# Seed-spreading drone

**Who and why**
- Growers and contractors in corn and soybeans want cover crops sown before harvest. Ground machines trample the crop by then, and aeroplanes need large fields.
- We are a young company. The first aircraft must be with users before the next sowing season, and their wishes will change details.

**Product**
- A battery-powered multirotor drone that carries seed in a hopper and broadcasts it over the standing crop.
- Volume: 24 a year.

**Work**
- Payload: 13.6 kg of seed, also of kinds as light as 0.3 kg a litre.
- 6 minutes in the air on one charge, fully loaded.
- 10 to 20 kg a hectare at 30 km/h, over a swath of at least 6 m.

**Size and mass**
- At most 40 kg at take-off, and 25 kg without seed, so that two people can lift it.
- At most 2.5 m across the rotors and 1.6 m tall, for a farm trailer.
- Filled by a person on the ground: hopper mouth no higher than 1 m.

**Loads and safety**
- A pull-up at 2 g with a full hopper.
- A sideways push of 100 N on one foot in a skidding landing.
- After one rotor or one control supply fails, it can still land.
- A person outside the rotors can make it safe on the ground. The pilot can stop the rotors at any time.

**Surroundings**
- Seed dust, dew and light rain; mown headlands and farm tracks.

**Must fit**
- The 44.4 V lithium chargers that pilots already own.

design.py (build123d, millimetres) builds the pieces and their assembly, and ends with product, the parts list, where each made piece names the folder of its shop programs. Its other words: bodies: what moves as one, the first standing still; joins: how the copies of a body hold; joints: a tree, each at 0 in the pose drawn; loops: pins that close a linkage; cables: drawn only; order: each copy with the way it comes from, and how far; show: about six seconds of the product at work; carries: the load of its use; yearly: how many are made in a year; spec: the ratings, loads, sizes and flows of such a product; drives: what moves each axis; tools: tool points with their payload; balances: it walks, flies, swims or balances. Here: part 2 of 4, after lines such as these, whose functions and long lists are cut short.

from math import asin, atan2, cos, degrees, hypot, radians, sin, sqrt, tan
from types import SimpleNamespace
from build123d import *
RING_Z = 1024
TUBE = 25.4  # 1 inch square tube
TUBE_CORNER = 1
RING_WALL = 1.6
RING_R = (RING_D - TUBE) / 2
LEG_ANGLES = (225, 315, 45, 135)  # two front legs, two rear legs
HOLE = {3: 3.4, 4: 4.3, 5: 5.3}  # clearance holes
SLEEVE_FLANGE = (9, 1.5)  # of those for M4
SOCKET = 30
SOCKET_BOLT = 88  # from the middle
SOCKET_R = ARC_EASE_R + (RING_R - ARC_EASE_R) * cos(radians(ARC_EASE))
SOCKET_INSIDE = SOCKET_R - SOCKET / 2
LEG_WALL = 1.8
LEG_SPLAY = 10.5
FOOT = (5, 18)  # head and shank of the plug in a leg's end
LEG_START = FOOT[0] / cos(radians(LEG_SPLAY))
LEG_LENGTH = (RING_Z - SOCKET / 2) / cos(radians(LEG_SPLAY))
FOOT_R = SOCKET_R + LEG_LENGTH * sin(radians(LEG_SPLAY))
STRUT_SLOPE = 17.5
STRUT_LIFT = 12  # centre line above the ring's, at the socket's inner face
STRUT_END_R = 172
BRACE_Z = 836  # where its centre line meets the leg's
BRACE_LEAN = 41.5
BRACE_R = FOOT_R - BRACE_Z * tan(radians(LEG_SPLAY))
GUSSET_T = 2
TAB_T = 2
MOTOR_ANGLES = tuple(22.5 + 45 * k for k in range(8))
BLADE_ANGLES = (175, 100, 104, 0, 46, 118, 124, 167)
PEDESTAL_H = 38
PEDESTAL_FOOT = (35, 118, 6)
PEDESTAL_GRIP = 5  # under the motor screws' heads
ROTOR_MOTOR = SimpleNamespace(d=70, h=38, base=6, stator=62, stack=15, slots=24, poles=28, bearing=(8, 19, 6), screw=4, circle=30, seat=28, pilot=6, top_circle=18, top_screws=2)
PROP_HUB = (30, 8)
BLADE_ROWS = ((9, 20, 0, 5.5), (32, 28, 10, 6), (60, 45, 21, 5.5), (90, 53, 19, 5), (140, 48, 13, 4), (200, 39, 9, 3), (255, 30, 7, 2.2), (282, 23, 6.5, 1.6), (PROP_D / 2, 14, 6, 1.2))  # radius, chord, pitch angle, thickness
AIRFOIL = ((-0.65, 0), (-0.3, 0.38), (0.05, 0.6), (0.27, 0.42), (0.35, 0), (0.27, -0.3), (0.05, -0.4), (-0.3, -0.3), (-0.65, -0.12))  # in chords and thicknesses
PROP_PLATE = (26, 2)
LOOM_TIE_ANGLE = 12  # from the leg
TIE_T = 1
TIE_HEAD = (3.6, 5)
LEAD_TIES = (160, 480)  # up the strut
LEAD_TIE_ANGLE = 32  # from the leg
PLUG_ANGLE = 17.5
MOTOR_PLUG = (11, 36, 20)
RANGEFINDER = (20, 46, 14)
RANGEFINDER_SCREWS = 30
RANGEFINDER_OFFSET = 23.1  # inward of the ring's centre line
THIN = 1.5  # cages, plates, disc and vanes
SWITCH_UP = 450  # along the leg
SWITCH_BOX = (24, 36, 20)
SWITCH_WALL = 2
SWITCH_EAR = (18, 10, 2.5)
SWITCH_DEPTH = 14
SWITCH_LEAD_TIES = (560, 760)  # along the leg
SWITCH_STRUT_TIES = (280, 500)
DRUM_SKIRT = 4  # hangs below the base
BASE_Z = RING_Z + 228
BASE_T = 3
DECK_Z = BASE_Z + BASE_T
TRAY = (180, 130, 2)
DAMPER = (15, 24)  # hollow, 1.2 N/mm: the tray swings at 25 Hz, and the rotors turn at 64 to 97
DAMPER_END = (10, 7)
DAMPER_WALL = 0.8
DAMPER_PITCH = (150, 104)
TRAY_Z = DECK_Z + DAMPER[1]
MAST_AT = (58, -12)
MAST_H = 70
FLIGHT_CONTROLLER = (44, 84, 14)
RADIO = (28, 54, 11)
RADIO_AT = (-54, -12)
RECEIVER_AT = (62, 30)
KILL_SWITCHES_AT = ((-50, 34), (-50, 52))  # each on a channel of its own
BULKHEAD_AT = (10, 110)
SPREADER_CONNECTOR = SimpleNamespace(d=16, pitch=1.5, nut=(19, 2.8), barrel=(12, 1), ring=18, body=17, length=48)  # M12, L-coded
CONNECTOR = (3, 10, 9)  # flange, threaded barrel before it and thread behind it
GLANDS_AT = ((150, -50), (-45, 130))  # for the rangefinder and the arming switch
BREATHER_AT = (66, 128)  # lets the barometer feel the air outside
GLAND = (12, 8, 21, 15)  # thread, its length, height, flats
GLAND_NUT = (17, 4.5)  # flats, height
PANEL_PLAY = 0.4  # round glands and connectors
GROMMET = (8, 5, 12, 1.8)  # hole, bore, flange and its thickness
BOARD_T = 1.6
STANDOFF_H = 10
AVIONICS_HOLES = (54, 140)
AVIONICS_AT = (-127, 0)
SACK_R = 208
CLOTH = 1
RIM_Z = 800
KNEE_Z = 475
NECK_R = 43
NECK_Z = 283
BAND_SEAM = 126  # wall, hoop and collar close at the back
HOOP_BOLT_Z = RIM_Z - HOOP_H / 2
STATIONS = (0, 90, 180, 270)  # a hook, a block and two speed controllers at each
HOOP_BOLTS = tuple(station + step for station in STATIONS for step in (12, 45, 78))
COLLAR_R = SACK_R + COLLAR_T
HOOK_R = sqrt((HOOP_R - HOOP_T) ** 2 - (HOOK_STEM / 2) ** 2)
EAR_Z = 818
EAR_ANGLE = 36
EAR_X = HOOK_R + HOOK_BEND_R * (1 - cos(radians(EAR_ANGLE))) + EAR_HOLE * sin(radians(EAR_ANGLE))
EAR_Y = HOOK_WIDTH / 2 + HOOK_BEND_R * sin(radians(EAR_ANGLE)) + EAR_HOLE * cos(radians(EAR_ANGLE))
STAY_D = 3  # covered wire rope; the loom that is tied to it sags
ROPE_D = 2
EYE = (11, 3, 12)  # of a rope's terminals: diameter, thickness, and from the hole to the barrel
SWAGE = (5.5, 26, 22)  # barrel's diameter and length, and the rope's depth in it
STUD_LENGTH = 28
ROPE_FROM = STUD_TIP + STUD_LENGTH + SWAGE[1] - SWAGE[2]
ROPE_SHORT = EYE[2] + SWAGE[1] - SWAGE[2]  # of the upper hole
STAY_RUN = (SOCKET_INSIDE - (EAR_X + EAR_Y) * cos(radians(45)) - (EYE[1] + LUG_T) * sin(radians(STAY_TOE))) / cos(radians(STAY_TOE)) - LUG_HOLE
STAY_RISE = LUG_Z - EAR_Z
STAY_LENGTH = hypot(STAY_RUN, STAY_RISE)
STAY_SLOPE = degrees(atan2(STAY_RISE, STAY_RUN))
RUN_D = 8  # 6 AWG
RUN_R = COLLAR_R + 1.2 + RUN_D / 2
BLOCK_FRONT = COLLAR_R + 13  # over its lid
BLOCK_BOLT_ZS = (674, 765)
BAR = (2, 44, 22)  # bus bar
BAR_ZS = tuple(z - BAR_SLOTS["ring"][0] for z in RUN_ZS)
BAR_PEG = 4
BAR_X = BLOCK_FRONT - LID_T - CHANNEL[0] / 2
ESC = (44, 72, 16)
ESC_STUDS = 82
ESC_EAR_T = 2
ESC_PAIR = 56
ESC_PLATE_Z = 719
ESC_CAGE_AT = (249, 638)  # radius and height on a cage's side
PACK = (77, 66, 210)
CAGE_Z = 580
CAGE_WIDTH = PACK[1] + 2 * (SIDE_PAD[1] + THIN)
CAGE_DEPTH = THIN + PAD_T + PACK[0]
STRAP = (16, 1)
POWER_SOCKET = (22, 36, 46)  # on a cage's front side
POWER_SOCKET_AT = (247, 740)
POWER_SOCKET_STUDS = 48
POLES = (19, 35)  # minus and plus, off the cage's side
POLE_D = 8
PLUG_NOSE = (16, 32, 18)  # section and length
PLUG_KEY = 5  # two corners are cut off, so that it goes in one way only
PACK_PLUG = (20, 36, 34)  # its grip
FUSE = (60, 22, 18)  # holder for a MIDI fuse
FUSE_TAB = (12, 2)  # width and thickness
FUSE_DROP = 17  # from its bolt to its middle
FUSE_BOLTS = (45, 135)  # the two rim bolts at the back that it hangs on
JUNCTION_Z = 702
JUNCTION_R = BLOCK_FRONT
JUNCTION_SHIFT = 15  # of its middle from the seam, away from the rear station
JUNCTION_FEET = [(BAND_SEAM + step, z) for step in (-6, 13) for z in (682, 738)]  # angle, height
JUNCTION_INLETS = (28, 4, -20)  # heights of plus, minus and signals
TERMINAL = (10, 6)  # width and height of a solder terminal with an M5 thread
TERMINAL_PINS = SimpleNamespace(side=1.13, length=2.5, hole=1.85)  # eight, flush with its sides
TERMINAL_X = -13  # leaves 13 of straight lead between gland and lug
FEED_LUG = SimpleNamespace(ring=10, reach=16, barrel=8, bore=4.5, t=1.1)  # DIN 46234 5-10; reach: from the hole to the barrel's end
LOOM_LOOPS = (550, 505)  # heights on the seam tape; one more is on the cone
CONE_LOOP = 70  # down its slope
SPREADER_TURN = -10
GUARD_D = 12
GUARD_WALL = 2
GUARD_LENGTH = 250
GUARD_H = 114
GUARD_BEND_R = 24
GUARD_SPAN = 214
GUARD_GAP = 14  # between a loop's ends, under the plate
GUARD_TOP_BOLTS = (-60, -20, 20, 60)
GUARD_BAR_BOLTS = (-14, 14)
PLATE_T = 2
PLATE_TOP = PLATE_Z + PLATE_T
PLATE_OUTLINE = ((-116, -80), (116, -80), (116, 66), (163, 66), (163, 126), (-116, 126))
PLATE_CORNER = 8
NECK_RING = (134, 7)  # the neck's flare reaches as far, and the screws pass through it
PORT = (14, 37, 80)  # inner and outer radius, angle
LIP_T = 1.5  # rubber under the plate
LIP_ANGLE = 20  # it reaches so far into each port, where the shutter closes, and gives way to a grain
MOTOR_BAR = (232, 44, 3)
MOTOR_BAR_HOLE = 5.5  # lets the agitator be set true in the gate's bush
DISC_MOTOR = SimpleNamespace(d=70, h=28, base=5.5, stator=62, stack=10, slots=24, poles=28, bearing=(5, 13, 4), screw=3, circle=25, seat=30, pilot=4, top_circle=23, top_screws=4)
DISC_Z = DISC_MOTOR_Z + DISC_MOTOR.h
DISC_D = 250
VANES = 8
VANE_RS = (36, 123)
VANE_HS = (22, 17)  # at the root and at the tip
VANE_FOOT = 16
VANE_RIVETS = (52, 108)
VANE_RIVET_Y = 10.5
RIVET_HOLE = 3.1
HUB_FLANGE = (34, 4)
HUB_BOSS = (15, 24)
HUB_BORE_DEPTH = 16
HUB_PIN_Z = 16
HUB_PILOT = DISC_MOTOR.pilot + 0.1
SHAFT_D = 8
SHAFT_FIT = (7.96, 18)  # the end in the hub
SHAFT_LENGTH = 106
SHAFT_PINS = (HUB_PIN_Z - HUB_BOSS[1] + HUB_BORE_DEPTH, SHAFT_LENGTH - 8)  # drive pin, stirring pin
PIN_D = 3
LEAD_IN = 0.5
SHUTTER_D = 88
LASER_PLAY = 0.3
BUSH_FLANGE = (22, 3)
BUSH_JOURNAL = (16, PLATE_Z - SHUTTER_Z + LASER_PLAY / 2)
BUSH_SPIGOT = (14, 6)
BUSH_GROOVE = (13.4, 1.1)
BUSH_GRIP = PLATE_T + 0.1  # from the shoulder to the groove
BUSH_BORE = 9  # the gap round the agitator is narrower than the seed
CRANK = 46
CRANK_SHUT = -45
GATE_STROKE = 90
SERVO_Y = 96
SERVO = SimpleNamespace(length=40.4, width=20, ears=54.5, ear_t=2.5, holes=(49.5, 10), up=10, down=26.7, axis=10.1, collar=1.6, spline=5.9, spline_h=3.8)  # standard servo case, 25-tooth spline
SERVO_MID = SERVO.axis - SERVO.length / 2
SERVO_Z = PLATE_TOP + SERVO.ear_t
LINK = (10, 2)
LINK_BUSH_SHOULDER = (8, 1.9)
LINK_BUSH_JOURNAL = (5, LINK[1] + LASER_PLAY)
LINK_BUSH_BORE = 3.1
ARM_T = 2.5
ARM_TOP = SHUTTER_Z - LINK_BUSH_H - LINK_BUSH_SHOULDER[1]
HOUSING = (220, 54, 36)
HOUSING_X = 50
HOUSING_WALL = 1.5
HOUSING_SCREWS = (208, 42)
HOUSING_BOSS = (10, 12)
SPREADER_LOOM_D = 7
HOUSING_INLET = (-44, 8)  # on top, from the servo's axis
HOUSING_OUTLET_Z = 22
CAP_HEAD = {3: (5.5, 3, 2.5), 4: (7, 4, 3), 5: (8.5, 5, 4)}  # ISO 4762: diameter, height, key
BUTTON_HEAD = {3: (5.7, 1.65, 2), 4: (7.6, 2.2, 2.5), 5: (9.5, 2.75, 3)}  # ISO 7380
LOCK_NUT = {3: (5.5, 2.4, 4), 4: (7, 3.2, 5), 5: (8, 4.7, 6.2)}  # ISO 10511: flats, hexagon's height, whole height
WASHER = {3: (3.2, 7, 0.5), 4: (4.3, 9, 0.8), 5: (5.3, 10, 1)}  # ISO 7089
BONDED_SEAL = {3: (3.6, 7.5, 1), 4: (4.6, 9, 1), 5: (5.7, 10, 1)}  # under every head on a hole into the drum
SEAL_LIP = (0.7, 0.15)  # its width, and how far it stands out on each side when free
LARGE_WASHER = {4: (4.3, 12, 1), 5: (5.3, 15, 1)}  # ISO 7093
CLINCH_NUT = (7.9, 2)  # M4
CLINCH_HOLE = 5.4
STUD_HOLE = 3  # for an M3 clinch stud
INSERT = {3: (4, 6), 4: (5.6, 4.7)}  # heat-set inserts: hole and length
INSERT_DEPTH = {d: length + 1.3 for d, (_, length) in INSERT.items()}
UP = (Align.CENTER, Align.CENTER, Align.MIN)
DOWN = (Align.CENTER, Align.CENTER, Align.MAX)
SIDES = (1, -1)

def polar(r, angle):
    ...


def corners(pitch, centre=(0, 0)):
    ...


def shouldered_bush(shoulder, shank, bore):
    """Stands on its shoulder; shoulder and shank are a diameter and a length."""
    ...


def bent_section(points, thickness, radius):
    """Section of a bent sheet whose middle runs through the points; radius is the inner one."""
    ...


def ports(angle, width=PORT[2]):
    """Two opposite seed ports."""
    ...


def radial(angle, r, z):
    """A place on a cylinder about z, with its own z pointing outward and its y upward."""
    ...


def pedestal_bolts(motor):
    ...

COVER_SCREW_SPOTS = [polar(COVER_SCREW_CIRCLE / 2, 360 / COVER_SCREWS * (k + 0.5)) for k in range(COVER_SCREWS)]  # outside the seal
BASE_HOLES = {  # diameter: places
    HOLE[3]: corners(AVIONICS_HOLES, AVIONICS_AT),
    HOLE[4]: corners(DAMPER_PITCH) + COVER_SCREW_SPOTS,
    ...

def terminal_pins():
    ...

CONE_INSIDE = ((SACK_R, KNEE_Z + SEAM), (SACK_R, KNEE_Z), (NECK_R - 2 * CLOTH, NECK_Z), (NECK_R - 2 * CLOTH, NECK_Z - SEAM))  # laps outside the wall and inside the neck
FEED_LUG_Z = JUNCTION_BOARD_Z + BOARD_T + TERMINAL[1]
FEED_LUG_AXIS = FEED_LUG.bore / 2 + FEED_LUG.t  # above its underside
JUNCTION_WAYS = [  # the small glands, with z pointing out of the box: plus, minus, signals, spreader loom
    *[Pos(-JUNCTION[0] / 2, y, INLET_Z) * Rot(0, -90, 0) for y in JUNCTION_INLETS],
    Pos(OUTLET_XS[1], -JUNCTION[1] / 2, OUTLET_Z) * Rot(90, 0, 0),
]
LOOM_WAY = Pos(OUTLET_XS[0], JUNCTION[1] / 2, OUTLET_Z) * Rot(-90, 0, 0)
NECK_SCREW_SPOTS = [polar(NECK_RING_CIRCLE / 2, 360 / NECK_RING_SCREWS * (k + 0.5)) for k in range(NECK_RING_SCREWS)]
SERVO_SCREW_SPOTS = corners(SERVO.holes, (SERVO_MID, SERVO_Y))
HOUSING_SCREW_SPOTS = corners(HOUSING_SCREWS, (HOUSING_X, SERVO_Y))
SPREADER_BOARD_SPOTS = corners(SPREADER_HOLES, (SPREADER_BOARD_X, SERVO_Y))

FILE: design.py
GUARD_TOP_SPOTS = [(side * GUARD_SPAN / 2, y) for side in SIDES for y in GUARD_TOP_BOLTS]
GUARD_BAR_SPOTS = [(side * GUARD_SPAN / 2, y) for side in SIDES for y in GUARD_BAR_BOLTS]


def make_neck_ring():
    with BuildPart() as ring:
        Cylinder(NECK_RING[0] / 2, NECK_RING[1], align=UP)
        Cylinder(NECK_R + 0.4, NECK_RING[1], align=UP, mode=Mode.SUBTRACT)
        chamfer(ring.faces().sort_by(Axis.Z)[-1].edges(), 1)
        chamfer(ring.faces().sort_by(Axis.Z)[0].inner_wires()[0].edges(), 1)  # the cloth turns out here
        with Locations(*NECK_SCREW_SPOTS):
            Cylinder(HOLE[4] / 2 + 0.1, NECK_RING[1], align=UP, mode=Mode.SUBTRACT)
    return ring.part


def make_spreader_plate():
    with BuildPart() as plate:
        with BuildSketch() as outline:
            Polygon(*PLATE_OUTLINE, align=None)
            fillet(outline.vertices(), PLATE_CORNER)
            Circle((BUSH_SPIGOT[0] + LASER_PLAY) / 2, mode=Mode.SUBTRACT)
            add(ports(90), mode=Mode.SUBTRACT)
            with Locations((SERVO_MID, SERVO_Y)):
                RectangleRounded(SERVO.length + 0.5, SERVO.width + 0.5, 1, mode=Mode.SUBTRACT)
            for d, spots in ((CLINCH_HOLE, NECK_SCREW_SPOTS), (HOLE[4], GUARD_TOP_SPOTS), (HOLE[3], SERVO_SCREW_SPOTS + HOUSING_SCREW_SPOTS + SPREADER_BOARD_SPOTS)):
                with Locations(*spots):
                    Circle(d / 2, mode=Mode.SUBTRACT)
        extrude(amount=PLATE_T)
    return plate.part


def make_guard_loop():
    """Stands in the yz plane; the origin is the middle of the bottom tube."""
    end = GUARD_LENGTH / 2
    with BuildPart() as loop:
        with BuildLine(Plane.YZ) as path:
            FilletPolyline((GUARD_GAP / 2, GUARD_H), (end, GUARD_H), (end, 0), (-end, 0), (-end, GUARD_H), (-GUARD_GAP / 2, GUARD_H), radius=GUARD_BEND_R)
        with BuildSketch(Plane((0, GUARD_GAP / 2, GUARD_H), z_dir=(0, 1, 0))):
            Circle(GUARD_D / 2)
            Circle(GUARD_D / 2 - GUARD_WALL, mode=Mode.SUBTRACT)
        sweep(path=path.wire())
        with Locations(*[(0, y, GUARD_H) for y in GUARD_TOP_BOLTS], *[(0, y, 0) for y in GUARD_BAR_BOLTS]):
            Cylinder(HOLE[4] / 2, 2 * GUARD_D, mode=Mode.SUBTRACT)
    return loop.part


def make_motor_bar():
    with BuildPart() as bar:
        with BuildSketch():
            RectangleRounded(*MOTOR_BAR[:2], 5)
            Circle(DISC_MOTOR.d / 2 + 2)
            Circle(6, mode=Mode.SUBTRACT)  # under the shaft's end
            with PolarLocations(DISC_MOTOR.circle / 2, 4, 45):
                Circle(HOLE[3] / 2, mode=Mode.SUBTRACT)
            with Locations(*GUARD_BAR_SPOTS):
                Circle(MOTOR_BAR_HOLE / 2, mode=Mode.SUBTRACT)
        extrude(amount=MOTOR_BAR[2])
    return bar.part


def make_disc():
    with BuildPart() as disc:
        with BuildSketch():
            Circle(DISC_D / 2)
            Circle((DISC_MOTOR.pilot + LASER_PLAY) / 2, mode=Mode.SUBTRACT)
            with PolarLocations(DISC_MOTOR.top_circle / 2, DISC_MOTOR.top_screws):
                Circle(HOLE[3] / 2, mode=Mode.SUBTRACT)
            with PolarLocations(0, VANES):
                with Locations(*[(r, -VANE_RIVET_Y) for r in VANE_RIVETS]):
                    Circle(RIVET_HOLE / 2, mode=Mode.SUBTRACT)
        extrude(amount=THIN)
    return disc.part


def make_vane():
    """Its throwing face lies on a radius and its foot trails; the origin is the disc's centre."""
    root, tip = VANE_RS
    with BuildPart() as vane:
        section = bent_section([(-VANE_FOOT, THIN / 2), (-THIN / 2, THIN / 2), (-THIN / 2, VANE_HS[0])], THIN, THIN)
        extrude(Plane.YZ.offset(root) * section, amount=tip - root, dir=(1, 0, 0))
        with BuildSketch(Plane.XZ):
            Polygon((root, VANE_HS[0]), (tip, VANE_HS[1]), (tip, VANE_HS[0]), align=None)
        extrude(amount=VANE_FOOT, both=True, mode=Mode.SUBTRACT)
        with Locations(*[(r, -VANE_RIVET_Y) for r in VANE_RIVETS]):
            Cylinder(RIVET_HOLE / 2, THIN, align=UP, mode=Mode.SUBTRACT)
    return vane.part


def make_disc_hub():
    with BuildPart() as hub:
        Cylinder(HUB_FLANGE[0] / 2, HUB_FLANGE[1], align=UP)
        Cylinder(HUB_BOSS[0] / 2, HUB_BOSS[1], align=UP)
        with Locations((0, 0, HUB_BOSS[1])):
            Cylinder(SHAFT_D / 2, HUB_BORE_DEPTH, align=DOWN, mode=Mode.SUBTRACT)
        chamfer(hub.faces().sort_by(Axis.Z)[-1].edges(), LEAD_IN)
        Cylinder(HUB_PILOT / 2, HUB_BOSS[1], align=UP, mode=Mode.SUBTRACT)
        with PolarLocations(DISC_MOTOR.top_circle / 2, DISC_MOTOR.top_screws):
            Cylinder(HOLE[3] / 2, HUB_FLANGE[1], align=UP, mode=Mode.SUBTRACT)
        with Locations(radial(0, 0, HUB_PIN_Z)):
            Cylinder(PIN_D / 2, HUB_FLANGE[0], mode=Mode.SUBTRACT)
    return hub.part


def make_agitator_shaft():
    with BuildPart() as shaft:
        Cylinder(SHAFT_FIT[0] / 2, SHAFT_FIT[1], align=UP)
        with Locations((0, 0, SHAFT_FIT[1])):
            Cylinder(SHAFT_D / 2, SHAFT_LENGTH - SHAFT_FIT[1], align=UP)
        ends = shaft.faces().sort_by(Axis.Z)
        chamfer(ends[0].edges() + ends[-1].edges(), LEAD_IN)
        with Locations(*[radial(0, 0, z) for z in SHAFT_PINS]):
            Cylinder(PIN_D / 2, 2 * SHAFT_D, mode=Mode.SUBTRACT)
    return shaft.part


BUSH_SHOULDER = BUSH_FLANGE[1] + BUSH_JOURNAL[1]  # lies under the plate
BUSH_H = BUSH_SHOULDER + BUSH_SPIGOT[1]


def make_gate_bush():
    """Carries the shutter on its journal; the agitator runs free in its bore."""
    with BuildPart() as bush:
        for d, top in ((BUSH_FLANGE[0], BUSH_FLANGE[1]), (BUSH_JOURNAL[0], BUSH_SHOULDER), (BUSH_SPIGOT[0], BUSH_H)):
            Cylinder(d / 2, top, align=UP)
        Cylinder(BUSH_BORE / 2, BUSH_H, align=UP, mode=Mode.SUBTRACT)
        chamfer(bush.faces().sort_by(Axis.Z)[-1].outer_wire().edges(), LEAD_IN)
        chamfer(bush.faces().sort_by(Axis.Z)[0].inner_wires()[0].edges(), LEAD_IN)
        with BuildSketch(Plane.XY.offset(BUSH_SHOULDER + BUSH_GRIP)):
            Circle(BUSH_SPIGOT[0])
            Circle(BUSH_GROOVE[0] / 2, mode=Mode.SUBTRACT)  # DIN 471 groove
        extrude(amount=BUSH_GROOVE[1], mode=Mode.SUBTRACT)
    return bush.part


def make_shutter():
    with BuildPart() as shutter:
        with BuildSketch():
            Circle(SHUTTER_D / 2)
            with Locations(polar(CRANK, CRANK_SHUT)):
                Circle(7)
                Circle(STUD_HOLE / 2, mode=Mode.SUBTRACT)
            Circle((BUSH_JOURNAL[0] + LASER_PLAY) / 2, mode=Mode.SUBTRACT)
            add(ports(90 - GATE_STROKE), mode=Mode.SUBTRACT)
        extrude(amount=THIN)
    return shutter.part


def make_gate_lip():
    with BuildPart() as lip:
        with BuildSketch():
            Circle(SHUTTER_D / 2)
            Circle((BUSH_JOURNAL[0] + LASER_PLAY) / 2, mode=Mode.SUBTRACT)
            add(ports(90 + LIP_ANGLE / 2, PORT[2] - LIP_ANGLE), mode=Mode.SUBTRACT)
        extrude(amount=LIP_T)
    return lip.part


def make_gate_link():
    with BuildPart() as link:
        with BuildSketch():
            with Locations((0, SERVO_Y / 2)):
                SlotCenterToCenter(SERVO_Y, LINK[0], rotation=90)
            with Locations((0, 0), (0, SERVO_Y)):
                Circle((LINK_BUSH_JOURNAL[0] + LASER_PLAY) / 2, mode=Mode.SUBTRACT)
        extrude(amount=LINK[1])
    return link.part


def make_link_bush():
    return shouldered_bush(LINK_BUSH_SHOULDER, LINK_BUSH_JOURNAL, LINK_BUSH_BORE)


def make_spreader_housing():
    """Open below; covers the servo, the board and the disc's controller."""
    length, width, height = HOUSING
    with BuildPart() as housing:
        with BuildSketch():
            RectangleRounded(length, width, 6)
        extrude(amount=height)
        fillet(housing.faces().sort_by(Axis.Z)[-1].edges(), 4)
        with BuildSketch():
            RectangleRounded(length - 2 * HOUSING_WALL, width - 2 * HOUSING_WALL, 6 - HOUSING_WALL)
        room = extrude(amount=height - HOUSING_WALL, mode=Mode.PRIVATE)
        add(room.fillet(4 - HOUSING_WALL, room.faces().sort_by(Axis.Z)[-1].edges()), mode=Mode.SUBTRACT)
        with Locations(*corners(HOUSING_SCREWS)):
            Cylinder(HOUSING_BOSS[0] / 2, HOUSING_BOSS[1], align=UP)
            Cylinder(INSERT[3][0] / 2, INSERT_DEPTH[3], align=UP, mode=Mode.SUBTRACT)
        for d, place in ((SPREADER_CONNECTOR.d + PANEL_PLAY, Pos(HOUSING_INLET[0] - HOUSING_X, HOUSING_INLET[1], height)), (GROMMET[0], radial(0, length / 2, HOUSING_OUTLET_Z))):
            with Locations(place):
                Cylinder(d / 2, 3 * HOUSING_WALL, mode=Mode.SUBTRACT)
    return housing.part


# ---------------------------------------------------------------- bought units


def make_motor_base(m):
    """Foot and bearing tube of an outrunner; it mounts on z = 0."""
    _, outer, width = m.bearing
    top = m.h - 7.5
    with BuildPart() as base:
        Cylinder(m.d / 2 - 1, m.base, align=UP)
        chamfer(base.faces().sort_by(Axis.Z)[0].edges(), 1.5)
        with PolarLocations(0.37 * m.d, 8, 22.5):
            Cylinder(0.065 * m.d, m.base, align=UP, mode=Mode.SUBTRACT)  # cooling air
        with PolarLocations(m.circle / 2, 4, 45):
            Cylinder(m.screw / 2, m.base, align=UP, mode=Mode.SUBTRACT)
        Cylinder(outer / 2 + 2, top, align=UP)
        Cylinder(outer / 2 - 1.5, top, align=UP, mode=Mode.SUBTRACT)
        Cylinder(outer / 2, 2 + width, align=UP, mode=Mode.SUBTRACT)
        with Locations((0, 0, top)):
            Cylinder(outer / 2, width, align=DOWN, mode=Mode.SUBTRACT)
    return base.part


def make_motor_stator(m):
    low, high = m.base + 1.5, m.h - 7.5
    with BuildPart() as stator:
        with Locations((0, 0, (low + high) / 2)):
            Cylinder(m.stator / 2, m.stack)  # laminations
            Cylinder(m.stator / 2 - 1.5, high - low)  # coils
            Cylinder(m.bearing[1] / 2 + 2, m.h, mode=Mode.SUBTRACT)
            with PolarLocations(0.42 * m.stator, m.slots):
                Box(0.2 * m.stator, 1.5, m.h, mode=Mode.SUBTRACT)
    return stator.part


def make_motor_bearing(m):
    bore, outer, width = m.bearing
    return make_washer((bore, outer, width))


def make_motor_bell(m):
    """Steel can with its magnets, spoked top, seat and shaft."""
    low, shaft = m.base + 0.5, m.bearing[0] - 0.06
    with BuildPart() as bell:
        with Locations((0, 0, low)):
            Cylinder(m.d / 2, m.h - 2 - low, align=UP)
            chamfer(bell.faces().sort_by(Axis.Z)[-1].edges(), 1.5)
            Cylinder(m.d / 2 - 1.5, m.h - 5 - low, align=UP, mode=Mode.SUBTRACT)
        with BuildSketch(Plane.XY.offset((m.base + m.h - 6 - m.stack) / 2)):
            with PolarLocations(m.stator / 2 + 0.3, m.poles):
                Rectangle((m.d - m.stator) / 2 - 1.3, 2.4 * m.stator / m.poles, align=(Align.MIN, Align.CENTER))
        extrude(amount=m.stack)
        with BuildSketch(Plane.XY.offset(m.h - 5)):
            with PolarLocations((m.seat + m.stator) / 4, 6):
                RectangleRounded((m.stator - m.seat) / 2 - 4, 0.24 * m.stator, 2.5)
        extrude(amount=3, mode=Mode.SUBTRACT)
        with Locations((0, 0, m.h)):
            Cylinder(m.seat / 2, 7, align=DOWN)
            Cylinder(shaft / 2, m.h - 0.5, align=DOWN)
            Cylinder(m.pilot / 2 - 0.02, 5, align=UP)
            with PolarLocations(m.top_circle / 2, m.top_screws):
                Cylinder(1.5, 7, align=DOWN, mode=Mode.SUBTRACT)
        with Locations((0, 0, 1.8)):
            Cylinder(shaft / 2 + 1.5, 1, align=DOWN)  # retaining clip
    return bell.part


def make_propeller(hand):
    """hand: 1 turns anticlockwise, seen from above."""
    with BuildPart() as blade:
        for r, chord, pitch, thickness in BLADE_ROWS:
            c, s = polar(1, pitch)
            points = [(hand * (u * chord * c - v * thickness * s), u * chord * s + v * thickness * c) for u, v in AIRFOIL]
            with BuildSketch(Plane.YZ.offset(r).shift_origin((r, 0, PROP_HUB[1] / 2))):
                with BuildLine():
                    Spline(*points)
                    Line(points[-1], points[0])
                make_face()
        loft()
    with BuildPart() as propeller:
        Cylinder(PROP_HUB[0] / 2, PROP_HUB[1], align=UP)
        with PolarLocations(0, 2):
            add(blade.part)
        Cylinder(ROTOR_MOTOR.pilot / 2, PROP_HUB[1], align=UP, mode=Mode.SUBTRACT)
        with PolarLocations(ROTOR_MOTOR.top_circle / 2, ROTOR_MOTOR.top_screws, 90):
            Cylinder(1.6, PROP_HUB[1], align=UP, mode=Mode.SUBTRACT)
    return propeller.part


def make_case(size, corner=2):
    """A plain cased unit that stands on z = 0."""
    with BuildPart() as case:
        with BuildSketch():
            RectangleRounded(*size[:2], corner)
        extrude(amount=size[2])
        chamfer(case.faces().sort_by(Axis.Z)[-1].edges(), 0.8)
    return case.part


def make_speed_controller():
    with BuildPart() as esc:
        add(make_case(ESC, 3))
        with Locations((0, 0, ESC[2])):
            with GridLocations(5, 0, 7, 1):
                Box(2.5, ESC[1] - 12, 3, align=DOWN, mode=Mode.SUBTRACT)  # fins
        with BuildSketch():
            SlotCenterToCenter(ESC_STUDS, 10, rotation=90)
            with GridLocations(0, ESC_STUDS, 1, 2):
                Circle(HOLE[3] / 2, mode=Mode.SUBTRACT)
        extrude(amount=ESC_EAR_T)
    return esc.part


def make_flanged_case(size):
    """A unit with an ear at each end, for two studs."""
    with BuildPart() as case:
        add(make_case(size))
        with BuildSketch():
            RectangleRounded(size[0], POWER_SOCKET_STUDS + 10, 3)
            with GridLocations(0, POWER_SOCKET_STUDS, 1, 2):
                Circle(HOLE[3] / 2, mode=Mode.SUBTRACT)
        extrude(amount=ESC_EAR_T)
    return case.part


def keyed_nose(play):
    """Section of a pack's plug; plus lies at the end with the cut corners."""
    with BuildSketch() as nose:
        Rectangle(PLUG_NOSE[0] + play, PLUG_NOSE[1] + play)
        chamfer(nose.vertices().group_by(Axis.Y)[0], PLUG_KEY)
    return nose.sketch


PLUG_SEAT = Plane((0, POWER_SOCKET[1] / 2, sum(POLES) / 2), x_dir=(1, 0, 0), z_dir=(0, 1, 0))
POLE_PITCH = POLES[1] - POLES[0]


def make_pack_socket():
    """The plug goes in from the top, onto two sunken pins."""
    with BuildPart() as socket:
        add(make_flanged_case(POWER_SOCKET))
        extrude(PLUG_SEAT * keyed_nose(0.4), amount=PLUG_NOSE[2] + 0.5, dir=(0, -1, 0), mode=Mode.SUBTRACT)
        with BuildSketch(PLUG_SEAT.offset(-PLUG_NOSE[2] - 0.5)):
            with GridLocations(0, POLE_PITCH, 1, 2):
                Circle(POLE_D / 2)
        extrude(amount=PLUG_NOSE[2] - 3)
    return socket.part


def make_pack_plug():
    with BuildPart() as plug:
        add(make_case(PACK_PLUG, 3))
        extrude(keyed_nose(0), amount=PLUG_NOSE[2], dir=(0, 0, -1))
        with GridLocations(0, POLE_PITCH, 1, 2):
            Cylinder((POLE_D - 0.06) / 2, PLUG_NOSE[2], align=DOWN, mode=Mode.SUBTRACT)  # sprung contacts
    return plug.part


def make_terminal(barrel, bore):
    """An eye about z, with its bored barrel along x."""
    d, length, depth = barrel
    with BuildPart() as eye:
        with BuildSketch():
            Circle(EYE[0] / 2)
            Rectangle(EYE[2], d - 1.5, align=(Align.MIN, Align.CENTER))
            Circle(HOLE[4] / 2, mode=Mode.SUBTRACT)
        extrude(amount=EYE[1] / 2, both=True)
        with Locations(Pos(EYE[2] + length, 0, 0) * Rot(0, 90, 0)):
            Cylinder(d / 2, length, align=DOWN)
            Cylinder(bore / 2, depth, align=DOWN, mode=Mode.SUBTRACT)
    return eye.part


def make_stay_stud():
    """Its thread's tip is the origin."""
    with BuildPart() as stud:
        Cylinder(2, STUD_LENGTH, align=UP)
        with Locations((0, 0, STUD_LENGTH + SWAGE[1])):
            Cylinder(SWAGE[0] / 2, SWAGE[1], align=DOWN)
            Cylinder(ROPE_D / 2, SWAGE[2], align=DOWN, mode=Mode.SUBTRACT)
    return stud.part


def make_stay():
    """Along z, stripped at both ends for its terminals."""
    length = STAY_LENGTH - ROPE_FROM - ROPE_SHORT
    with BuildPart() as rope:
        Cylinder(ROPE_D / 2, length, align=UP)
        with Locations((0, 0, length / 2)):
            Cylinder(STAY_D / 2, length - 2 * SWAGE[2] - 1)
    return rope.part


def make_foot():
    """Plug with a slanted head, in the leg's own axes."""
    bore, ground = TUBE - 2 * LEG_WALL, Plane.XY.rotated((0, LEG_SPLAY, 0))
    with BuildPart() as foot:
        with BuildSketch(Plane.XY.offset(-TUBE)):
            RectangleRounded(TUBE, TUBE, TUBE_CORNER)
        extrude(amount=2 * TUBE)
        split(bisect_by=ground.offset(FOOT[0]), keep=Keep.BOTTOM)
        Box(bore - 2, bore - 2, LEG_START + FOOT[1], align=UP)
        with Locations(*[(0, 0, LEG_START + FOOT[1] * k / 4) for k in (1, 2, 3)]):
            Box(bore + 0.06, bore + 0.06, 1.2)  # ribs
        split(bisect_by=ground, keep=Keep.TOP)
        with Locations((0, 0, LEG_START + 2)):
            Box(bore - 5, bore - 5, FOOT[1], align=UP, mode=Mode.SUBTRACT)
    return foot.part


def make_signal_splice():
    with BuildPart() as strip:
        with BuildSketch():
            RectangleRounded(BAR[1], BAR[2], 1)
            Circle(BAR_PEG / 2, mode=Mode.SUBTRACT)
        extrude(amount=BAR[0])
    return strip.part


def make_feed_terminal():
    """Stands on the board, z = 0, with its pins soldered into it."""
    with BuildPart() as terminal:
        Box(TERMINAL[0], TERMINAL[0], TERMINAL[1], align=UP)
        Cylinder(2.5, TERMINAL[1], align=UP, mode=Mode.SUBTRACT)
        with Locations(*terminal_pins()):
            Box(TERMINAL_PINS.side, TERMINAL_PINS.side, TERMINAL_PINS.length, align=DOWN)
    return terminal.part


def make_feed_lug():
    """Lies on z = 0, with its barrel toward -x."""
    g = FEED_LUG
    mouth = Pos(-g.reach, 0, FEED_LUG_AXIS) * Rot(0, 90, 0)
    with BuildPart() as lug:
        with BuildSketch():
            Circle(g.ring / 2)
            Rectangle(g.reach - g.barrel / 2, g.bore, align=(Align.MAX, Align.CENTER))
            Circle(HOLE[5] / 2, mode=Mode.SUBTRACT)
        extrude(amount=g.t)
        with Locations(mouth):
            Cylinder(FEED_LUG_AXIS - 0.05, g.barrel, align=UP)
            Cylinder(g.bore / 2, g.barrel, align=UP, mode=Mode.SUBTRACT)
    return lug.part


def make_pack():
    with BuildPart() as pack:
        Box(*PACK, align=(Align.MIN, Align.CENTER, Align.MIN))
        fillet(pack.edges(), 3)
    return pack.part


def make_strap():
    with BuildPart() as strap:
        with BuildSketch():
            with Locations((CAGE_DEPTH / 2, 0)):
                RectangleRounded(CAGE_DEPTH + 2 * STRAP[1], CAGE_WIDTH + 2 * STRAP[1], STRAP[1] + 0.1)
                Rectangle(CAGE_DEPTH, CAGE_WIDTH, mode=Mode.SUBTRACT)
        extrude(amount=STRAP[0] / 2, both=True)
    return strap.part


def make_cable_clip():
    with BuildPart() as clip:
        Box(9, 15, RUN_R - COLLAR_R - RUN_D / 2, align=UP)
        with BuildSketch(Plane.YZ):
            with Locations((0, RUN_R - COLLAR_R)):
                Circle(RUN_D / 2 + 1)
                Circle(RUN_D / 2, mode=Mode.SUBTRACT)
        extrude(amount=3, both=True)
    return clip.part


def tie_round(inside, head_at, width):
    """A cable tie about y, drawn tight round an outline, with its head toward -x."""
    with BuildPart() as tie:
        with BuildSketch(Plane.XZ) as loop:
            add(inside)
            offset(amount=TIE_T)
            with Locations(head_at):
                Rectangle(*TIE_HEAD, align=(Align.MAX, Align.CENTER))
            add(inside, mode=Mode.SUBTRACT)
        extrude(loop.sketch, amount=width / 2, both=True)
    return tie.part


def make_square_tie(width, height, lift=0):
    """Round a square tube and what lies on its side."""
    a, b = TUBE / 2 + 0.02, TUBE / 2 + width + 0.2
    with BuildSketch() as inside:
        Polygon((a, -a), (a, a), (-a, a), (-b, lift + height / 2), (-b, lift - height / 2), (-a, -a), align=None)
    return tie_round(inside.sketch, (-b, lift), 3.6)


def make_round_tie(tube, lead):
    """Round a round tube and the lead beside it."""
    a, b, pitch = tube / 2 + 0.02, lead / 2, (tube + lead) / 2
    angle = 90 + degrees(asin((a - b) / pitch))
    with BuildSketch() as inside:
        Circle(a)
        with Locations((-pitch, 0)):
            Circle(b)
        (x1, y1), (x2, y2) = polar(a, angle), polar(b, angle)
        Polygon((x1, y1), (x2 - pitch, y2), (x2 - pitch, -y2), (x1, -y1), align=None)
    return tie_round(inside.sketch, (0.5 - pitch - b, 0), 2.5)

def make_loom_loop():
    """Webbing round a loom that runs along y, sewn down by its tails."""
    with BuildPart() as loop:
        Box(16, 12, CLOTH, align=UP)
        with BuildSketch(Plane.XZ):
            with Locations((0, CLOTH + SPREADER_LOOM_D / 2 + 0.3)):
                Circle(SPREADER_LOOM_D / 2 + CLOTH)
                Circle(SPREADER_LOOM_D / 2, mode=Mode.SUBTRACT)
        extrude(amount=6, both=True)
    return loop.part


def make_fuse_holder():
    """Hangs on its tab, whose hole is the origin; the lid comes off outward."""
    with BuildPart() as holder:
        with Locations((0, -FUSE_DROP)):
            add(make_case(FUSE, 3))
        with BuildSketch():
            with Locations((0, -FUSE_DROP / 2)):
                SlotCenterToCenter(FUSE_DROP, FUSE_TAB[0], rotation=90)
            Circle(HOLE[4] / 2, mode=Mode.SUBTRACT)
        extrude(amount=FUSE_TAB[1])
    return holder.part


def make_motor_plug():
    with BuildPart() as plug:
        Box(*MOTOR_PLUG, align=(Align.MAX, Align.CENTER, Align.CENTER))
        chamfer(plug.edges().filter_by(Axis.X), 2)
    return plug.part


def make_rangefinder():
    """Hangs under z = 0, with its two lenses looking down."""
    with BuildPart() as unit:
        Box(*RANGEFINDER, align=DOWN)
        fillet(unit.edges().filter_by(Axis.Z), 3)
        with GridLocations(0, RANGEFINDER[1] / 2, 1, 2):
            Cylinder(9, RANGEFINDER[2] + 8, align=DOWN)
        with Locations(*[(0, side * RANGEFINDER[1] / 4, -RANGEFINDER[2] - 8) for side in SIDES]):
            Cylinder(7, 2, align=UP, mode=Mode.SUBTRACT)
        with GridLocations(0, RANGEFINDER_SCREWS, 1, 2):
            Cylinder(1.5, 6, align=DOWN, mode=Mode.SUBTRACT)
    return unit.part


def make_flight_controller():
    with BuildPart() as unit:
        add(make_case(FLIGHT_CONTROLLER, 4))
        with Locations((0, 0, FLIGHT_CONTROLLER[2])):
            with GridLocations(20, 12, 2, 6):
                Box(14, 5, 2, align=DOWN, mode=Mode.SUBTRACT)  # sockets
    return unit.part


def make_satellite_receiver():
    with BuildPart() as puck:
        Cylinder(27, 15, align=UP)
        fillet(puck.faces().sort_by(Axis.Z)[-1].edges(), 6)
        Cylinder(2, 7, align=UP, mode=Mode.SUBTRACT)
    return puck.part


def make_mast():
    with BuildPart() as mast:
        with BuildSketch():
            RegularPolygon(3.5, 6, major_radius=False)
        extrude(amount=MAST_H)
        Cylinder(2, MAST_H + 6, align=UP)
        Cylinder(2, 9, align=UP, mode=Mode.SUBTRACT)
    return mast.part


def make_radio():
    with BuildPart() as radio:
        add(make_case(RADIO))
        with Locations((0, 8 - RADIO[1] / 2, 0)):
            Cylinder(4, 85, align=UP)  # aerial
    return radio.part


def make_damper():
    with BuildPart() as damper:
        with Locations((0, 0, DAMPER[1] / 2)):
            Sphere(DAMPER[0] / 2)
            Sphere(DAMPER[0] / 2 - DAMPER_WALL, mode=Mode.SUBTRACT)
            Cylinder(1, 2 * DAMPER[0], rotation=(90, 0, 0), mode=Mode.SUBTRACT)  # lets it breathe
        with Locations((0, 0, 0), (0, 0, DAMPER[1] - DAMPER_END[1])):
            Cylinder(DAMPER_END[0] / 2, DAMPER_END[1], align=UP)
        with Locations((0, 0, 0), (0, 0, DAMPER[1])):
            Cylinder(2, 2 * 5.6, mode=Mode.SUBTRACT)
    return damper.part


def make_standoff():
    flats = LOCK_NUT[3][0]
    with BuildPart() as standoff:
        Cylinder(0.59 * flats, STANDOFF_H, align=UP)
        chamfer(standoff.edges().filter_by(GeomType.CIRCLE), 0.08 * flats)
        with BuildSketch():
            RegularPolygon(flats / 2, 6, major_radius=False, rotation=30)
        extrude(amount=STANDOFF_H, mode=Mode.INTERSECT)
        Cylinder(1.5, STANDOFF_H, align=UP, mode=Mode.SUBTRACT)
    return standoff.part


def make_panel_socket(c):
    """Its flange lies before the panel, under z = 0."""
    flange, barrel, thread = CONNECTOR
    with BuildPart() as socket:
        Cylinder(c.d / 2, thread, align=UP)
        Cylinder(c.d / 2 + 3, flange, align=DOWN)
        with Locations((0, 0, -flange - barrel)):
            Cylinder(c.barrel[0] / 2, barrel, align=UP)
            Cylinder(c.barrel[0] / 2 - 2, barrel - 2, align=UP, mode=Mode.SUBTRACT)
    return socket.part


def make_panel_nut(d, flats, height):
    with BuildPart() as nut:
        with BuildSketch():
            RegularPolygon(flats / 2, 6, major_radius=False)
            Circle(d / 2, mode=Mode.SUBTRACT)
        extrude(amount=height)
    return nut.part


PLUG_THREAD = CONNECTOR[1] - 2


def make_loom_plug(c):
    """Hangs under z = 0; its coupling ring screws onto the socket."""
    with BuildPart() as plug:
        Cylinder(c.body / 2, c.length, align=DOWN)
        chamfer(plug.faces().sort_by(Axis.Z)[0].edges(), 3)
        Cylinder(c.ring / 2, 2 * PLUG_THREAD, align=DOWN)
        Cylinder(c.barrel[0] / 2, PLUG_THREAD, align=DOWN, mode=Mode.SUBTRACT)
    return plug.part


def make_arming_switch():
    """Its case lies behind the panel, on z = 0."""
    with BuildPart() as switch:
        Box(13, 8, 10, align=DOWN)
        with GridLocations(4.7, 0, 2, 1):
            Box(0.8, 2, SWITCH_DEPTH, align=DOWN)  # terminals
        Cylinder(3, 9, align=UP)
        Cone(1, 1.5, 19, align=UP)  # lever
    return switch.part


def make_gland(cable_d, size=GLAND):
    """As it is when drawn tight on its cable."""
    d, thread, height, flats = size
    with BuildPart() as gland:
        Cylinder(0.48 * flats, height, align=UP)
        fillet(gland.faces().sort_by(Axis.Z)[-1].edges(), 3)
        for z, length in ((0, 5), (6, height - 13)):
            with BuildSketch(Plane.XY.offset(z)):
                RegularPolygon(flats / 2, 6, major_radius=False)
            extrude(amount=length)
        Cylinder(d / 2, thread, align=DOWN)
        Cylinder(cable_d / 2, 2 * height, mode=Mode.SUBTRACT)
    return gland.part


def make_breather():
    d, thread, *_ = GLAND
    with BuildPart() as plug:
        with BuildSketch():
            RegularPolygon(GLAND_NUT[0] / 2, 6, major_radius=False)
        extrude(amount=3)
        Cylinder(GLAND_NUT[0] / 2 - 0.5, 6, align=UP)  # cap over the membrane
        Cylinder(d / 2, thread, align=DOWN)
        Cylinder(d / 4, thread, align=DOWN, mode=Mode.SUBTRACT)
    return plug.part


def make_grommet():
    hole, bore, flange, lip = GROMMET
    with BuildPart() as grommet:
        with Locations((0, 0, lip / 2), (0, 0, -HOUSING_WALL - lip / 2)):
            Cylinder(flange / 2, lip)
        fillet(grommet.edges(), 0.7)
        Cylinder(hole / 2, HOUSING_WALL, align=DOWN)
        Cylinder(bore / 2, flange, mode=Mode.SUBTRACT)
    return grommet.part


def make_servo_case():
    s = SERVO
    with BuildPart() as case:
        with BuildSketch(Plane.XY.offset(-s.down)):
            with Locations((SERVO_MID, 0)):
                RectangleRounded(s.length, s.width, 1)
        extrude(amount=s.down + s.up)
        with BuildSketch():
            with Locations((SERVO_MID, 0)):
                RectangleRounded(s.ears, s.width, 1.6)
                with Locations(*corners(s.holes)):
                    Circle(2.2, mode=Mode.SUBTRACT)
        extrude(amount=s.ear_t)
        Cylinder(6.5, s.up + s.collar, align=UP)
        with Locations((0, 0, s.up + s.collar)):
            Cylinder(s.spline / 2 + 0.05, 2, align=DOWN, mode=Mode.SUBTRACT)
    return case.part


SPLINE_TOP = SERVO.up + SERVO.collar + SERVO.spline_h


def make_servo_output():
    with BuildPart() as output:
        with Locations((0, 0, SPLINE_TOP)):
            Cylinder(SERVO.spline / 2, SERVO.spline_h + 1.95, align=DOWN)
            Cylinder(1.5, 5.5, align=DOWN, mode=Mode.SUBTRACT)
    return output.part


def make_servo_arm():
    face = SERVO_Z - ARM_TOP
    with BuildPart() as arm:
        with BuildSketch(Plane.XY.offset(face)):
            with Locations((CRANK / 2, 0)):
                SlotCenterToCenter(CRANK, 9)
        extrude(amount=ARM_T)
        with Locations((0, 0, face + ARM_T)):
            Cylinder(5.5, 4.5, align=DOWN)
        Cylinder(SERVO.spline / 2, SPLINE_TOP, align=UP, mode=Mode.SUBTRACT)  # splined
        Cylinder(1.6, face + ARM_T, align=UP, mode=Mode.SUBTRACT)
        with Locations((CRANK, 0)):
            Cylinder(1.5, face + ARM_T, align=UP, mode=Mode.SUBTRACT)
    return arm.part


# ---------------------------------------------------------------- standard parts


def screw_body(d, length, head, crown):
    with BuildPart() as screw:
        Cylinder(d / 2, length, align=DOWN)
        chamfer(screw.faces().sort_by(Axis.Z)[0].edges(), 0.12 * d)
        with BuildSketch(Plane.XZ):
            with BuildLine():
                top = Polyline((head[0] / 2, (1 - crown) * head[1]), (head[0] / 2, 0), (0, 0), (0, head[1]), (head[0] / 2 - 1.2 * crown * head[1], head[1]))
                SagittaArc(top @ 1, top @ 0, 0.18 * crown * head[1])
            make_face()
        revolve(axis=Axis.Z)
        with BuildSketch(Plane.XY.offset(head[1])):
            RegularPolygon(head[2] / 2, 6, major_radius=False)
        extrude(amount=-0.55 * head[1], mode=Mode.SUBTRACT)
    return screw.part


def make_cap_screw(d, length):
    return screw_body(d, length, CAP_HEAD[d], 0.1)


def make_button_screw(d, length):
    return screw_body(d, length, BUTTON_HEAD[d], 0.75)


def make_insert(d):
    with BuildPart() as insert:
        Cylinder(INSERT[d][0] / 2, INSERT[d][1], align=DOWN)
        Cylinder(d / 2, INSERT[d][1], align=DOWN, mode=Mode.SUBTRACT)
    return insert.part


def make_lock_nut(d):
    flats, hexagon, height = LOCK_NUT[d]
    with BuildPart() as nut:
        with BuildSketch():
            RegularPolygon(flats / 2, 6, major_radius=False)
        extrude(amount=hexagon)
        Cylinder(0.47 * flats, height, align=UP)
        Cylinder(d / 2, height, align=UP, mode=Mode.SUBTRACT)
    return nut.part


def make_washer(size):
    bore, outer, thickness = size
    with BuildPart() as washer:
        with BuildSketch():
            Circle(outer / 2)
            Circle(bore / 2, mode=Mode.SUBTRACT)
        extrude(amount=thickness)
    return washer.part


def make_seal_ring(d):
    bore, outside, thickness = BONDED_SEAL[d]
    return make_washer((bore + 2 * SEAL_LIP[0], outside, thickness))


def make_seal_lip(d):
    (bore, _, thickness), (width, proud) = BONDED_SEAL[d], SEAL_LIP
    lower = [(0, 0.3 * thickness), (0.25 * width, -proud), (0.5 * width, -proud), (width - 0.01, 0)]
    with BuildPart() as lip:
        with BuildSketch(Plane.XZ):
            Polygon(*[(bore / 2 + r, z) for r, z in lower], *[(bore / 2 + r, thickness - z) for r, z in lower[::-1]], align=None)
        revolve(axis=Axis.Z)
    return lip.part


def make_clinch_nut():
    with BuildPart() as nut:
        Cylinder(CLINCH_NUT[0] / 2, CLINCH_NUT[1], align=UP)
        Cylinder(CLINCH_HOLE / 2, 0.9, align=DOWN)
        Cylinder(2, 6, mode=Mode.SUBTRACT)
    return nut.part


def make_stud(length):
    with BuildPart() as stud:
        Cylinder(1.5, length, align=UP)
        chamfer(stud.faces().sort_by(Axis.Z)[-1].edges(), 0.36)
    return stud.part


def make_rivet():
    with BuildPart() as rivet:
        with BuildSketch(Plane.XZ):
            with BuildLine():
                Polyline((2.6, 0), (1.5, 0), (1.5, -2 * THIN), (2.6, -2 * THIN))
                SagittaArc((2.6, -2 * THIN), (0, -2 * THIN - 1.8), 0.45)
                Line((0, -2 * THIN - 1.8), (0, 1.8))
                SagittaArc((0, 1.8), (2.6, 0), 0.45)
            make_face()
        revolve(axis=Axis.Z)
    return rivet.part


def make_spring_pin(length):
    with BuildPart() as pin:
        Cylinder(PIN_D / 2, length)
        chamfer(pin.edges().filter_by(GeomType.CIRCLE), 0.3)
        Cylinder(PIN_D / 2 - 0.6, length, mode=Mode.SUBTRACT)
        with Locations((0, -PIN_D / 2, 0)):
            Box(0.36, PIN_D, length, mode=Mode.SUBTRACT)
    return pin.part


def make_circlip():
    """DIN 471, 14 x 1."""
    inner, lug, back, gap, lug_width, eye = BUSH_GROOVE[0] / 2, 3.5, 2.1, 3.3, 3.4, 1.7
    across = (gap + lug_width) / 2
    with BuildPart() as clip:
        with BuildSketch() as flat:
            with Locations((0, 0.2 * back)):
                Circle(inner + 0.8 * back)
            with Locations(*[(side * across, -0.6 * inner) for side in SIDES]):
                Rectangle(lug_width, inner + lug, align=(Align.CENTER, Align.MAX))
            Circle(inner + lug, mode=Mode.INTERSECT)
            Circle(inner, mode=Mode.SUBTRACT)
            Rectangle(gap, inner + 2 * lug, align=(Align.CENTER, Align.MAX), mode=Mode.SUBTRACT)
            fillet(flat.vertices(), 0.15 * back)
            with Locations(*[(side * across, -sqrt((inner + lug - eye) ** 2 - across**2)) for side in SIDES]):
                Circle(eye / 2, mode=Mode.SUBTRACT)
        extrude(amount=1)
    return clip.part


# ---------------------------------------------------------------- places

FLIP = Rot(180, 0, 0)


def up(z):
    return Pos(0, 0, z)


def turn(angle):
    return Rot(0, 0, angle)


def on(frame, spots, z=0):
    return [frame * Pos(x, y, z) for x, y in spots]


def shifted(frames, z, flip=False):
    return [frame * up(z) * FLIP if flip else frame * up(z) for frame in frames]


HEADS = [turn(angle) for angle in LEG_ANGLES]
RING = up(RING_Z)
RIM = up(RIM_Z)
SPREADER = turn(SPREADER_TURN)
LEGS = [head * Pos(FOOT_R, 0, 0) * Rot(0, -LEG_SPLAY, 0) for head in HEADS]
SOCKET_BOLTS = [spot for head in HEADS for spot in on(head * RING, ((SOCKET_R, SOCKET_BOLT), (SOCKET_R, -SOCKET_BOLT)))]
PEDESTAL_SPOTS = [spot for motor in MOTOR_ANGLES for spot in on(RING, pedestal_bolts(motor))]
PEDESTALS = [turn(motor) * RING * Pos(RING_R, 0, TUBE / 2) for motor in MOTOR_ANGLES]
MOTORS = shifted(PEDESTALS, PEDESTAL_H)
BELLS = [frame * turn(blade - motor + 90) for frame, motor, blade in zip(MOTORS, MOTOR_ANGLES, BLADE_ANGLES)]
PROPELLERS = [bell * up(ROTOR_MOTOR.h) * turn(-90) for bell in BELLS]
MOTOR_LEGS = [(45 + 90 * (k // 2), 1 if k % 2 else -1) for k in range(8)]  # each motor's leg, and the side of it
FRONT = turn(270) * RING * Pos(RING_R, 0, TUBE / 2)
DRUM_SPOTS = on(Pos(), BASE_HOLES[HOLE[5]])
COVER_SPOTS = on(Pos(), COVER_SCREW_SPOTS)
LEAD_STRUT, SWITCH_STRUT = (head * RING * Pos(SOCKET_INSIDE, 0, STRUT_LIFT) * Rot(0, STRUT_SLOPE, 0) for head in HEADS[1::2])  # x runs down them
SWITCH_PLACE = LEGS[3] * radial(0, TUBE / 2, SWITCH_UP)
HOOKS = [turn(angle) for angle in STATIONS]
EARS = [(hook * Pos(EAR_X, side * EAR_Y, EAR_Z) * turn(side * (90 - EAR_ANGLE)) * Rot(side * 90, 0, 0), side) for hook in HOOKS for side in SIDES]  # x toward the leg, z out of the ear's face
LUGS = [ear * Pos(STAY_RUN, side * STAY_RISE, EYE[1]) for ear, side in EARS]
LUGS_OF_LEG = [(4, 7), (6, 1), (0, 3), (2, 5)]
STAYS = [ear * up(EYE[1] / 2) * turn(side * STAY_SLOPE) for ear, side in EARS]
RIM_BOLTS = [radial(angle, 0, HOOP_BOLT_Z) for angle in HOOP_BOLTS if angle not in FUSE_BOLTS]
FUSES = [radial(angle, COLLAR_R, HOOP_BOLT_Z) for angle in FUSE_BOLTS]
STATION_BOLTS = [radial(angle, 0, z) for angle in STATIONS for z in BLOCK_BOLT_ZS]
SPACER_R = sqrt(SACK_R**2 - (WASHER[5][1] / 2) ** 2)  # where a washer bears inside the collar
POTTINGS = ("Right potting", "Rear potting", "Left potting", "Front potting")
CAGES = [hook * Pos(BLOCK_FRONT, 0, CAGE_Z) for hook in HOOKS[::2]]
PLATES = [radial(angle, BLOCK_FRONT, ESC_PLATE_Z) for angle in STATIONS[1::2]]


def cage_side(hook, side, at):
    return hook * Pos(at[0], 0, 0) * radial(side * 90, CAGE_WIDTH / 2, at[1])


ESCS = [  # two a station, in the order of the ears
    cage_side(hook, side, ESC_CAGE_AT) if k % 2 == 0 else PLATES[k // 2] * Pos(side * ESC_PAIR / 2, 0, THIN)
    for k, hook in enumerate(HOOKS) for side in SIDES
]
ESC_FIXINGS = [spot for esc in ESCS for spot in on(esc, ((0, ESC_STUDS / 2), (0, -ESC_STUDS / 2)))]
CAGE_FRONTS = (-1, 1)  # the side of each cage that faces the front
PACK_SOCKETS, SENSORS = ([cage_side(hook, way * side, POWER_SOCKET_AT) for hook, side in zip(HOOKS[::2], CAGE_FRONTS)] for way in SIDES)
SOCKET_FIXINGS = [spot for pair in zip(PACK_SOCKETS, SENSORS) for case in pair for spot in on(case, ((0, POWER_SOCKET_STUDS / 2), (0, -POWER_SOCKET_STUDS / 2)))]
BALANCE_PLUGS = [Pos(336, 20, 732) * Rot(0, -12, 0), Pos(-290, 70, 720)]
BARS = [[radial(angle, BAR_X - BAR[0] / 2, z) for z in BAR_ZS] for angle in STATIONS]
JUNCTION_BOX = radial(BAND_SEAM, JUNCTION_R, JUNCTION_Z) * Pos(JUNCTION_SHIFT, 0, 0)
FEED_LUGS = on(JUNCTION_BOX, [(TERMINAL_X, y) for y in JUNCTION_INLETS[:2]], FEED_LUG_Z)
JUNCTION_BOLTS = [radial(angle, 0, z) for angle, z in JUNCTION_FEET]
JUNCTION_GLANDS = [JUNCTION_BOX * way for way in JUNCTION_WAYS]
MAIN_GLAND = JUNCTION_BOX * LOOM_WAY
CONE_LEAN = degrees(atan2(SACK_R - CONE_INSIDE[2][0], KNEE_Z - NECK_Z))
LOOPS = [*[radial(BAND_SEAM, SACK_R + CLOTH, z) for z in LOOM_LOOPS], radial(BAND_SEAM, SACK_R, KNEE_Z) * Rot(CONE_LEAN, 0, 0) * Pos(0, -CONE_LOOP, CLOTH + 0.1)]
BULKHEAD = Pos(*BULKHEAD_AT, BASE_Z)
PLUG_DROP = CONNECTOR[0] + CONNECTOR[1] - PLUG_THREAD
SERVO_PLACE = SPREADER * Pos(0, SERVO_Y, SERVO_Z) * FLIP
CRANK_PINS = [SPREADER * Pos(0, y, 0) * Pos(*polar(CRANK, CRANK_SHUT)) for y in (0, SERVO_Y)]
HOUSING_PLACE = SPREADER * Pos(HOUSING_X, SERVO_Y, PLATE_TOP)
HOUSING_SOCKET = SPREADER * Pos(HOUSING_INLET[0], SERVO_Y + HOUSING_INLET[1], PLATE_TOP + HOUSING[2]) * FLIP
DISC = SPREADER * up(DISC_Z)
VANE_PLACES = [DISC * turn(360 / VANES * k) * up(THIN) for k in range(VANES)]
BOARD_SPOTS = on(Pos(), corners(AVIONICS_HOLES, AVIONICS_AT), DECK_Z) + on(SPREADER, SPREADER_BOARD_SPOTS, PLATE_TOP)
TRAY_TOP = up(TRAY_Z + TRAY[2])


def motor_screw_spots(m):
    return [polar(m.circle / 2, 45 + 90 * k) for k in range(4)]


def top_screw_spots(m):
    return [polar(m.top_circle / 2, 360 / m.top_screws * k) for k in range(m.top_screws)]


def bearing_places(motors, m):
    return [motor * up(z) for motor in motors for z in (2, m.h - 7.5 - m.bearing[2])]


def along_stays(x):
    """On each stay, with z running up it."""
    return [stay * Pos(x, 0, 0) * Rot(0, 90, 0) for stay in STAYS]


def ring_and_lip(screw, places):
    return {f"{screw} seal ring": places, f"{screw} seal lip": places}


def front_and_rear(name, places):
    half = len(places) // 2
    return {f"Front {name}": places[:half], f"Rear {name}": places[half:]}


MOTOR_SCREW_SPOTS = [spot for motor in MOTORS for spot in on(motor, motor_screw_spots(ROTOR_MOTOR), -PEDESTAL_GRIP - SLEEVE_FLANGE[1])]
PLACES = {
    "Front arc": [HEADS[0] * RING],
    "Ring arc": [head * RING for head in HEADS[1:]],
    **front_and_rear("socket", [head * RING * Pos(SOCKET_R, 0, 0) for head in HEADS]),
    **front_and_rear("leg", LEGS),
    **front_and_rear("strut", [head * RING * Pos(SOCKET_INSIDE, 0, STRUT_LIFT) * Rot(0, STRUT_SLOPE - 90, 0) for head in HEADS]),
    **front_and_rear("knee brace", [head * Pos(BRACE_R, 0, BRACE_Z) * Rot(0, -BRACE_LEAN, 0) for head in HEADS]),
    **front_and_rear("gusset", [leg * up(LEG_LENGTH - GUSSET_T / 2 * tan(radians(LEG_SPLAY))) * turn(side * 90) * Pos(TUBE / 2, GUSSET_T / 2, 0) * Rot(90, 0, 0) for leg in LEGS for side in SIDES]),
    **front_and_rear("stay lug", [LUGS[k] for pair in LUGS_OF_LEG for k in pair]),
    **front_and_rear("strut tab", [head * Pos(STRUT_END_R, 0, BASE_Z) for head in HEADS]),
    "Foot": LEGS,
    "Socket sleeve": shifted(SOCKET_BOLTS, RING_WALL - TUBE / 2) + [FRONT * up(RING_WALL - TUBE)],
    "Socket bolt": shifted(SOCKET_BOLTS, SOCKET / 2),
    "Socket nut": shifted(SOCKET_BOLTS, -SOCKET / 2, True),
    "Pedestal": PEDESTALS,
    "Pedestal washer": shifted(PEDESTAL_SPOTS, TUBE / 2 + PEDESTAL_FOOT[2]) + shifted(PEDESTAL_SPOTS, -TUBE / 2, True),
    "Pedestal bolt": shifted(PEDESTAL_SPOTS, TUBE / 2 + PEDESTAL_FOOT[2] + LARGE_WASHER[4][2]),
    "Pedestal nut": shifted(PEDESTAL_SPOTS, -TUBE / 2 - LARGE_WASHER[4][2], True),
    "Motor base": MOTORS,
    "Motor stator": MOTORS,
    "Motor bearing": bearing_places(MOTORS, ROTOR_MOTOR),
    "Motor bell": BELLS,
    "Motor sleeve": MOTOR_SCREW_SPOTS,
    "Motor screw": shifted(MOTOR_SCREW_SPOTS, 0, True),
    "Anticlockwise propeller": PROPELLERS[::2],
    "Clockwise propeller": PROPELLERS[1::2],
    "Propeller plate": shifted(BELLS, ROTOR_MOTOR.h + PROP_HUB[1]),
    "Propeller screw": [spot for bell in BELLS for spot in on(bell, top_screw_spots(ROTOR_MOTOR), ROTOR_MOTOR.h + PROP_HUB[1] + PROP_PLATE[1])],
    "Motor plug": [turn(leg + side * PLUG_ANGLE) * RING * Pos(RING_R - TUBE / 2 - 0.2, 0, 0) for leg, side in MOTOR_LEGS],
    "Plug tie": [turn(leg + side * PLUG_ANGLE) * RING * Pos(RING_R, 0, 0) for leg, side in MOTOR_LEGS],
    "Loom tie": [turn(leg + side * LOOM_TIE_ANGLE) * RING * Pos(RING_R, 0, 0) for leg, side in MOTOR_LEGS],
    "Lead tie": [
        *[LEAD_STRUT * Pos(-along, 0, 0) * turn(-90) for along in LEAD_TIES], turn(LEG_ANGLES[1] - LEAD_TIE_ANGLE) * RING * Pos(RING_R, 0, 0) * FLIP,
        *[LEGS[3] * Plane((0, 0, along), x_dir=(0, 1, 0), z_dir=(-1, 0, 0)).location for along in SWITCH_LEAD_TIES], *[SWITCH_STRUT * Pos(-along, 0, 0) * turn(90) for along in SWITCH_STRUT_TIES]],
    "Switch box": [SWITCH_PLACE],
    "Switch tie": [SWITCH_PLACE * Pos(0, side * (SWITCH_BOX[1] + SWITCH_EAR[1]) / 2, -TUBE / 2) * Rot(0, 90, 0) for side in SIDES],
    "Rangefinder plate": [FRONT],
    "Rangefinder": [FRONT * Pos(-RANGEFINDER_OFFSET, 0, 0)],
    "Rangefinder screw": on(FRONT, [(-RANGEFINDER_OFFSET, side * RANGEFINDER_SCREWS / 2) for side in SIDES], THIN),
    "Rangefinder bolt": [FRONT * up(THIN)],
    "Rangefinder nut": [FRONT * up(-TUBE) * FLIP],
    "Drum base": [up(BASE_Z)],
    "Drum seal": [up(DECK_Z)],
    **ring_and_lip("Drum bolt", shifted(DRUM_SPOTS, DECK_Z)),
    "Drum bolt": shifted(DRUM_SPOTS, DECK_Z + BONDED_SEAL[5][2]),
    "Drum washer": shifted(DRUM_SPOTS, BASE_Z - TAB_T, True),
    "Drum nut": shifted(DRUM_SPOTS, BASE_Z - TAB_T - WASHER[5][2], True),
    "Drum cover": [up(BASE_Z - DRUM_SKIRT)],
    "Cover ring": [up(DECK_Z)],
    "Cover insert": shifted(COVER_SPOTS, DECK_Z, True),
    "Cover screw": shifted(COVER_SPOTS, BASE_Z, True),
    "Damper": on(Pos(), corners(DAMPER_PITCH), DECK_Z),
    **ring_and_lip("Damper screw", shifted(on(Pos(), corners(DAMPER_PITCH)), BASE_Z, True)),
    "Damper screw": shifted(on(Pos(), corners(DAMPER_PITCH)), BASE_Z - BONDED_SEAL[4][2], True),
    "Tray": [up(TRAY_Z)],
    "Tray screw": on(TRAY_TOP, corners(DAMPER_PITCH)),
    "Mast screw": [Pos(*MAST_AT, TRAY_Z) * FLIP],
    "Flight controller": [TRAY_TOP],
    "Mast": on(TRAY_TOP, [MAST_AT]),
    "Satellite receiver": on(TRAY_TOP, [MAST_AT], MAST_H),
    "Telemetry radio": on(TRAY_TOP, [RADIO_AT]),
    "Control receiver": on(TRAY_TOP, [RECEIVER_AT]),
    "Kill switch": on(TRAY_TOP, KILL_SWITCHES_AT),
    "Avionics board": [Pos(*AVIONICS_AT, DECK_Z + STANDOFF_H)],
    "Standoff": BOARD_SPOTS,
    "Board screw": shifted(BOARD_SPOTS, STANDOFF_H + BOARD_T),
    **ring_and_lip("Base screw", shifted(BOARD_SPOTS[:4], -BASE_T, True)),
    "Base screw": shifted(BOARD_SPOTS[:4], -BASE_T - BONDED_SEAL[3][2], True),
    "Standoff screw": shifted(BOARD_SPOTS[4:], -PLATE_T, True),
    "Bulkhead socket": [BULKHEAD],
    "Bulkhead nut": [BULKHEAD * up(BASE_T)],
    "Loom plug": [BULKHEAD * up(-PLUG_DROP)],
    "Arming switch": [SWITCH_PLACE * up(SWITCH_BOX[2] - SWITCH_WALL)],
    "Switch nut": [SWITCH_PLACE * up(SWITCH_BOX[2])],
    "Drum gland": on(Pos(), GLANDS_AT, DECK_Z),
    "Breather": [Pos(*BREATHER_AT, BASE_Z) * FLIP],
    "Gland nut": [*shifted(on(Pos(), GLANDS_AT), BASE_Z, True), Pos(*BREATHER_AT, DECK_Z), *shifted(JUNCTION_GLANDS, -HOUSING_WALL, True)],
    "Hoop": [RIM],
    "Hook": [hook * Pos(HOOK_R, 0, EAR_Z) for hook in HOOKS],
    "Sack wall": [RIM],
    "Seam tape": [RIM],
    "Loom loop": LOOPS,
    "Sack cone": [up(KNEE_Z)],
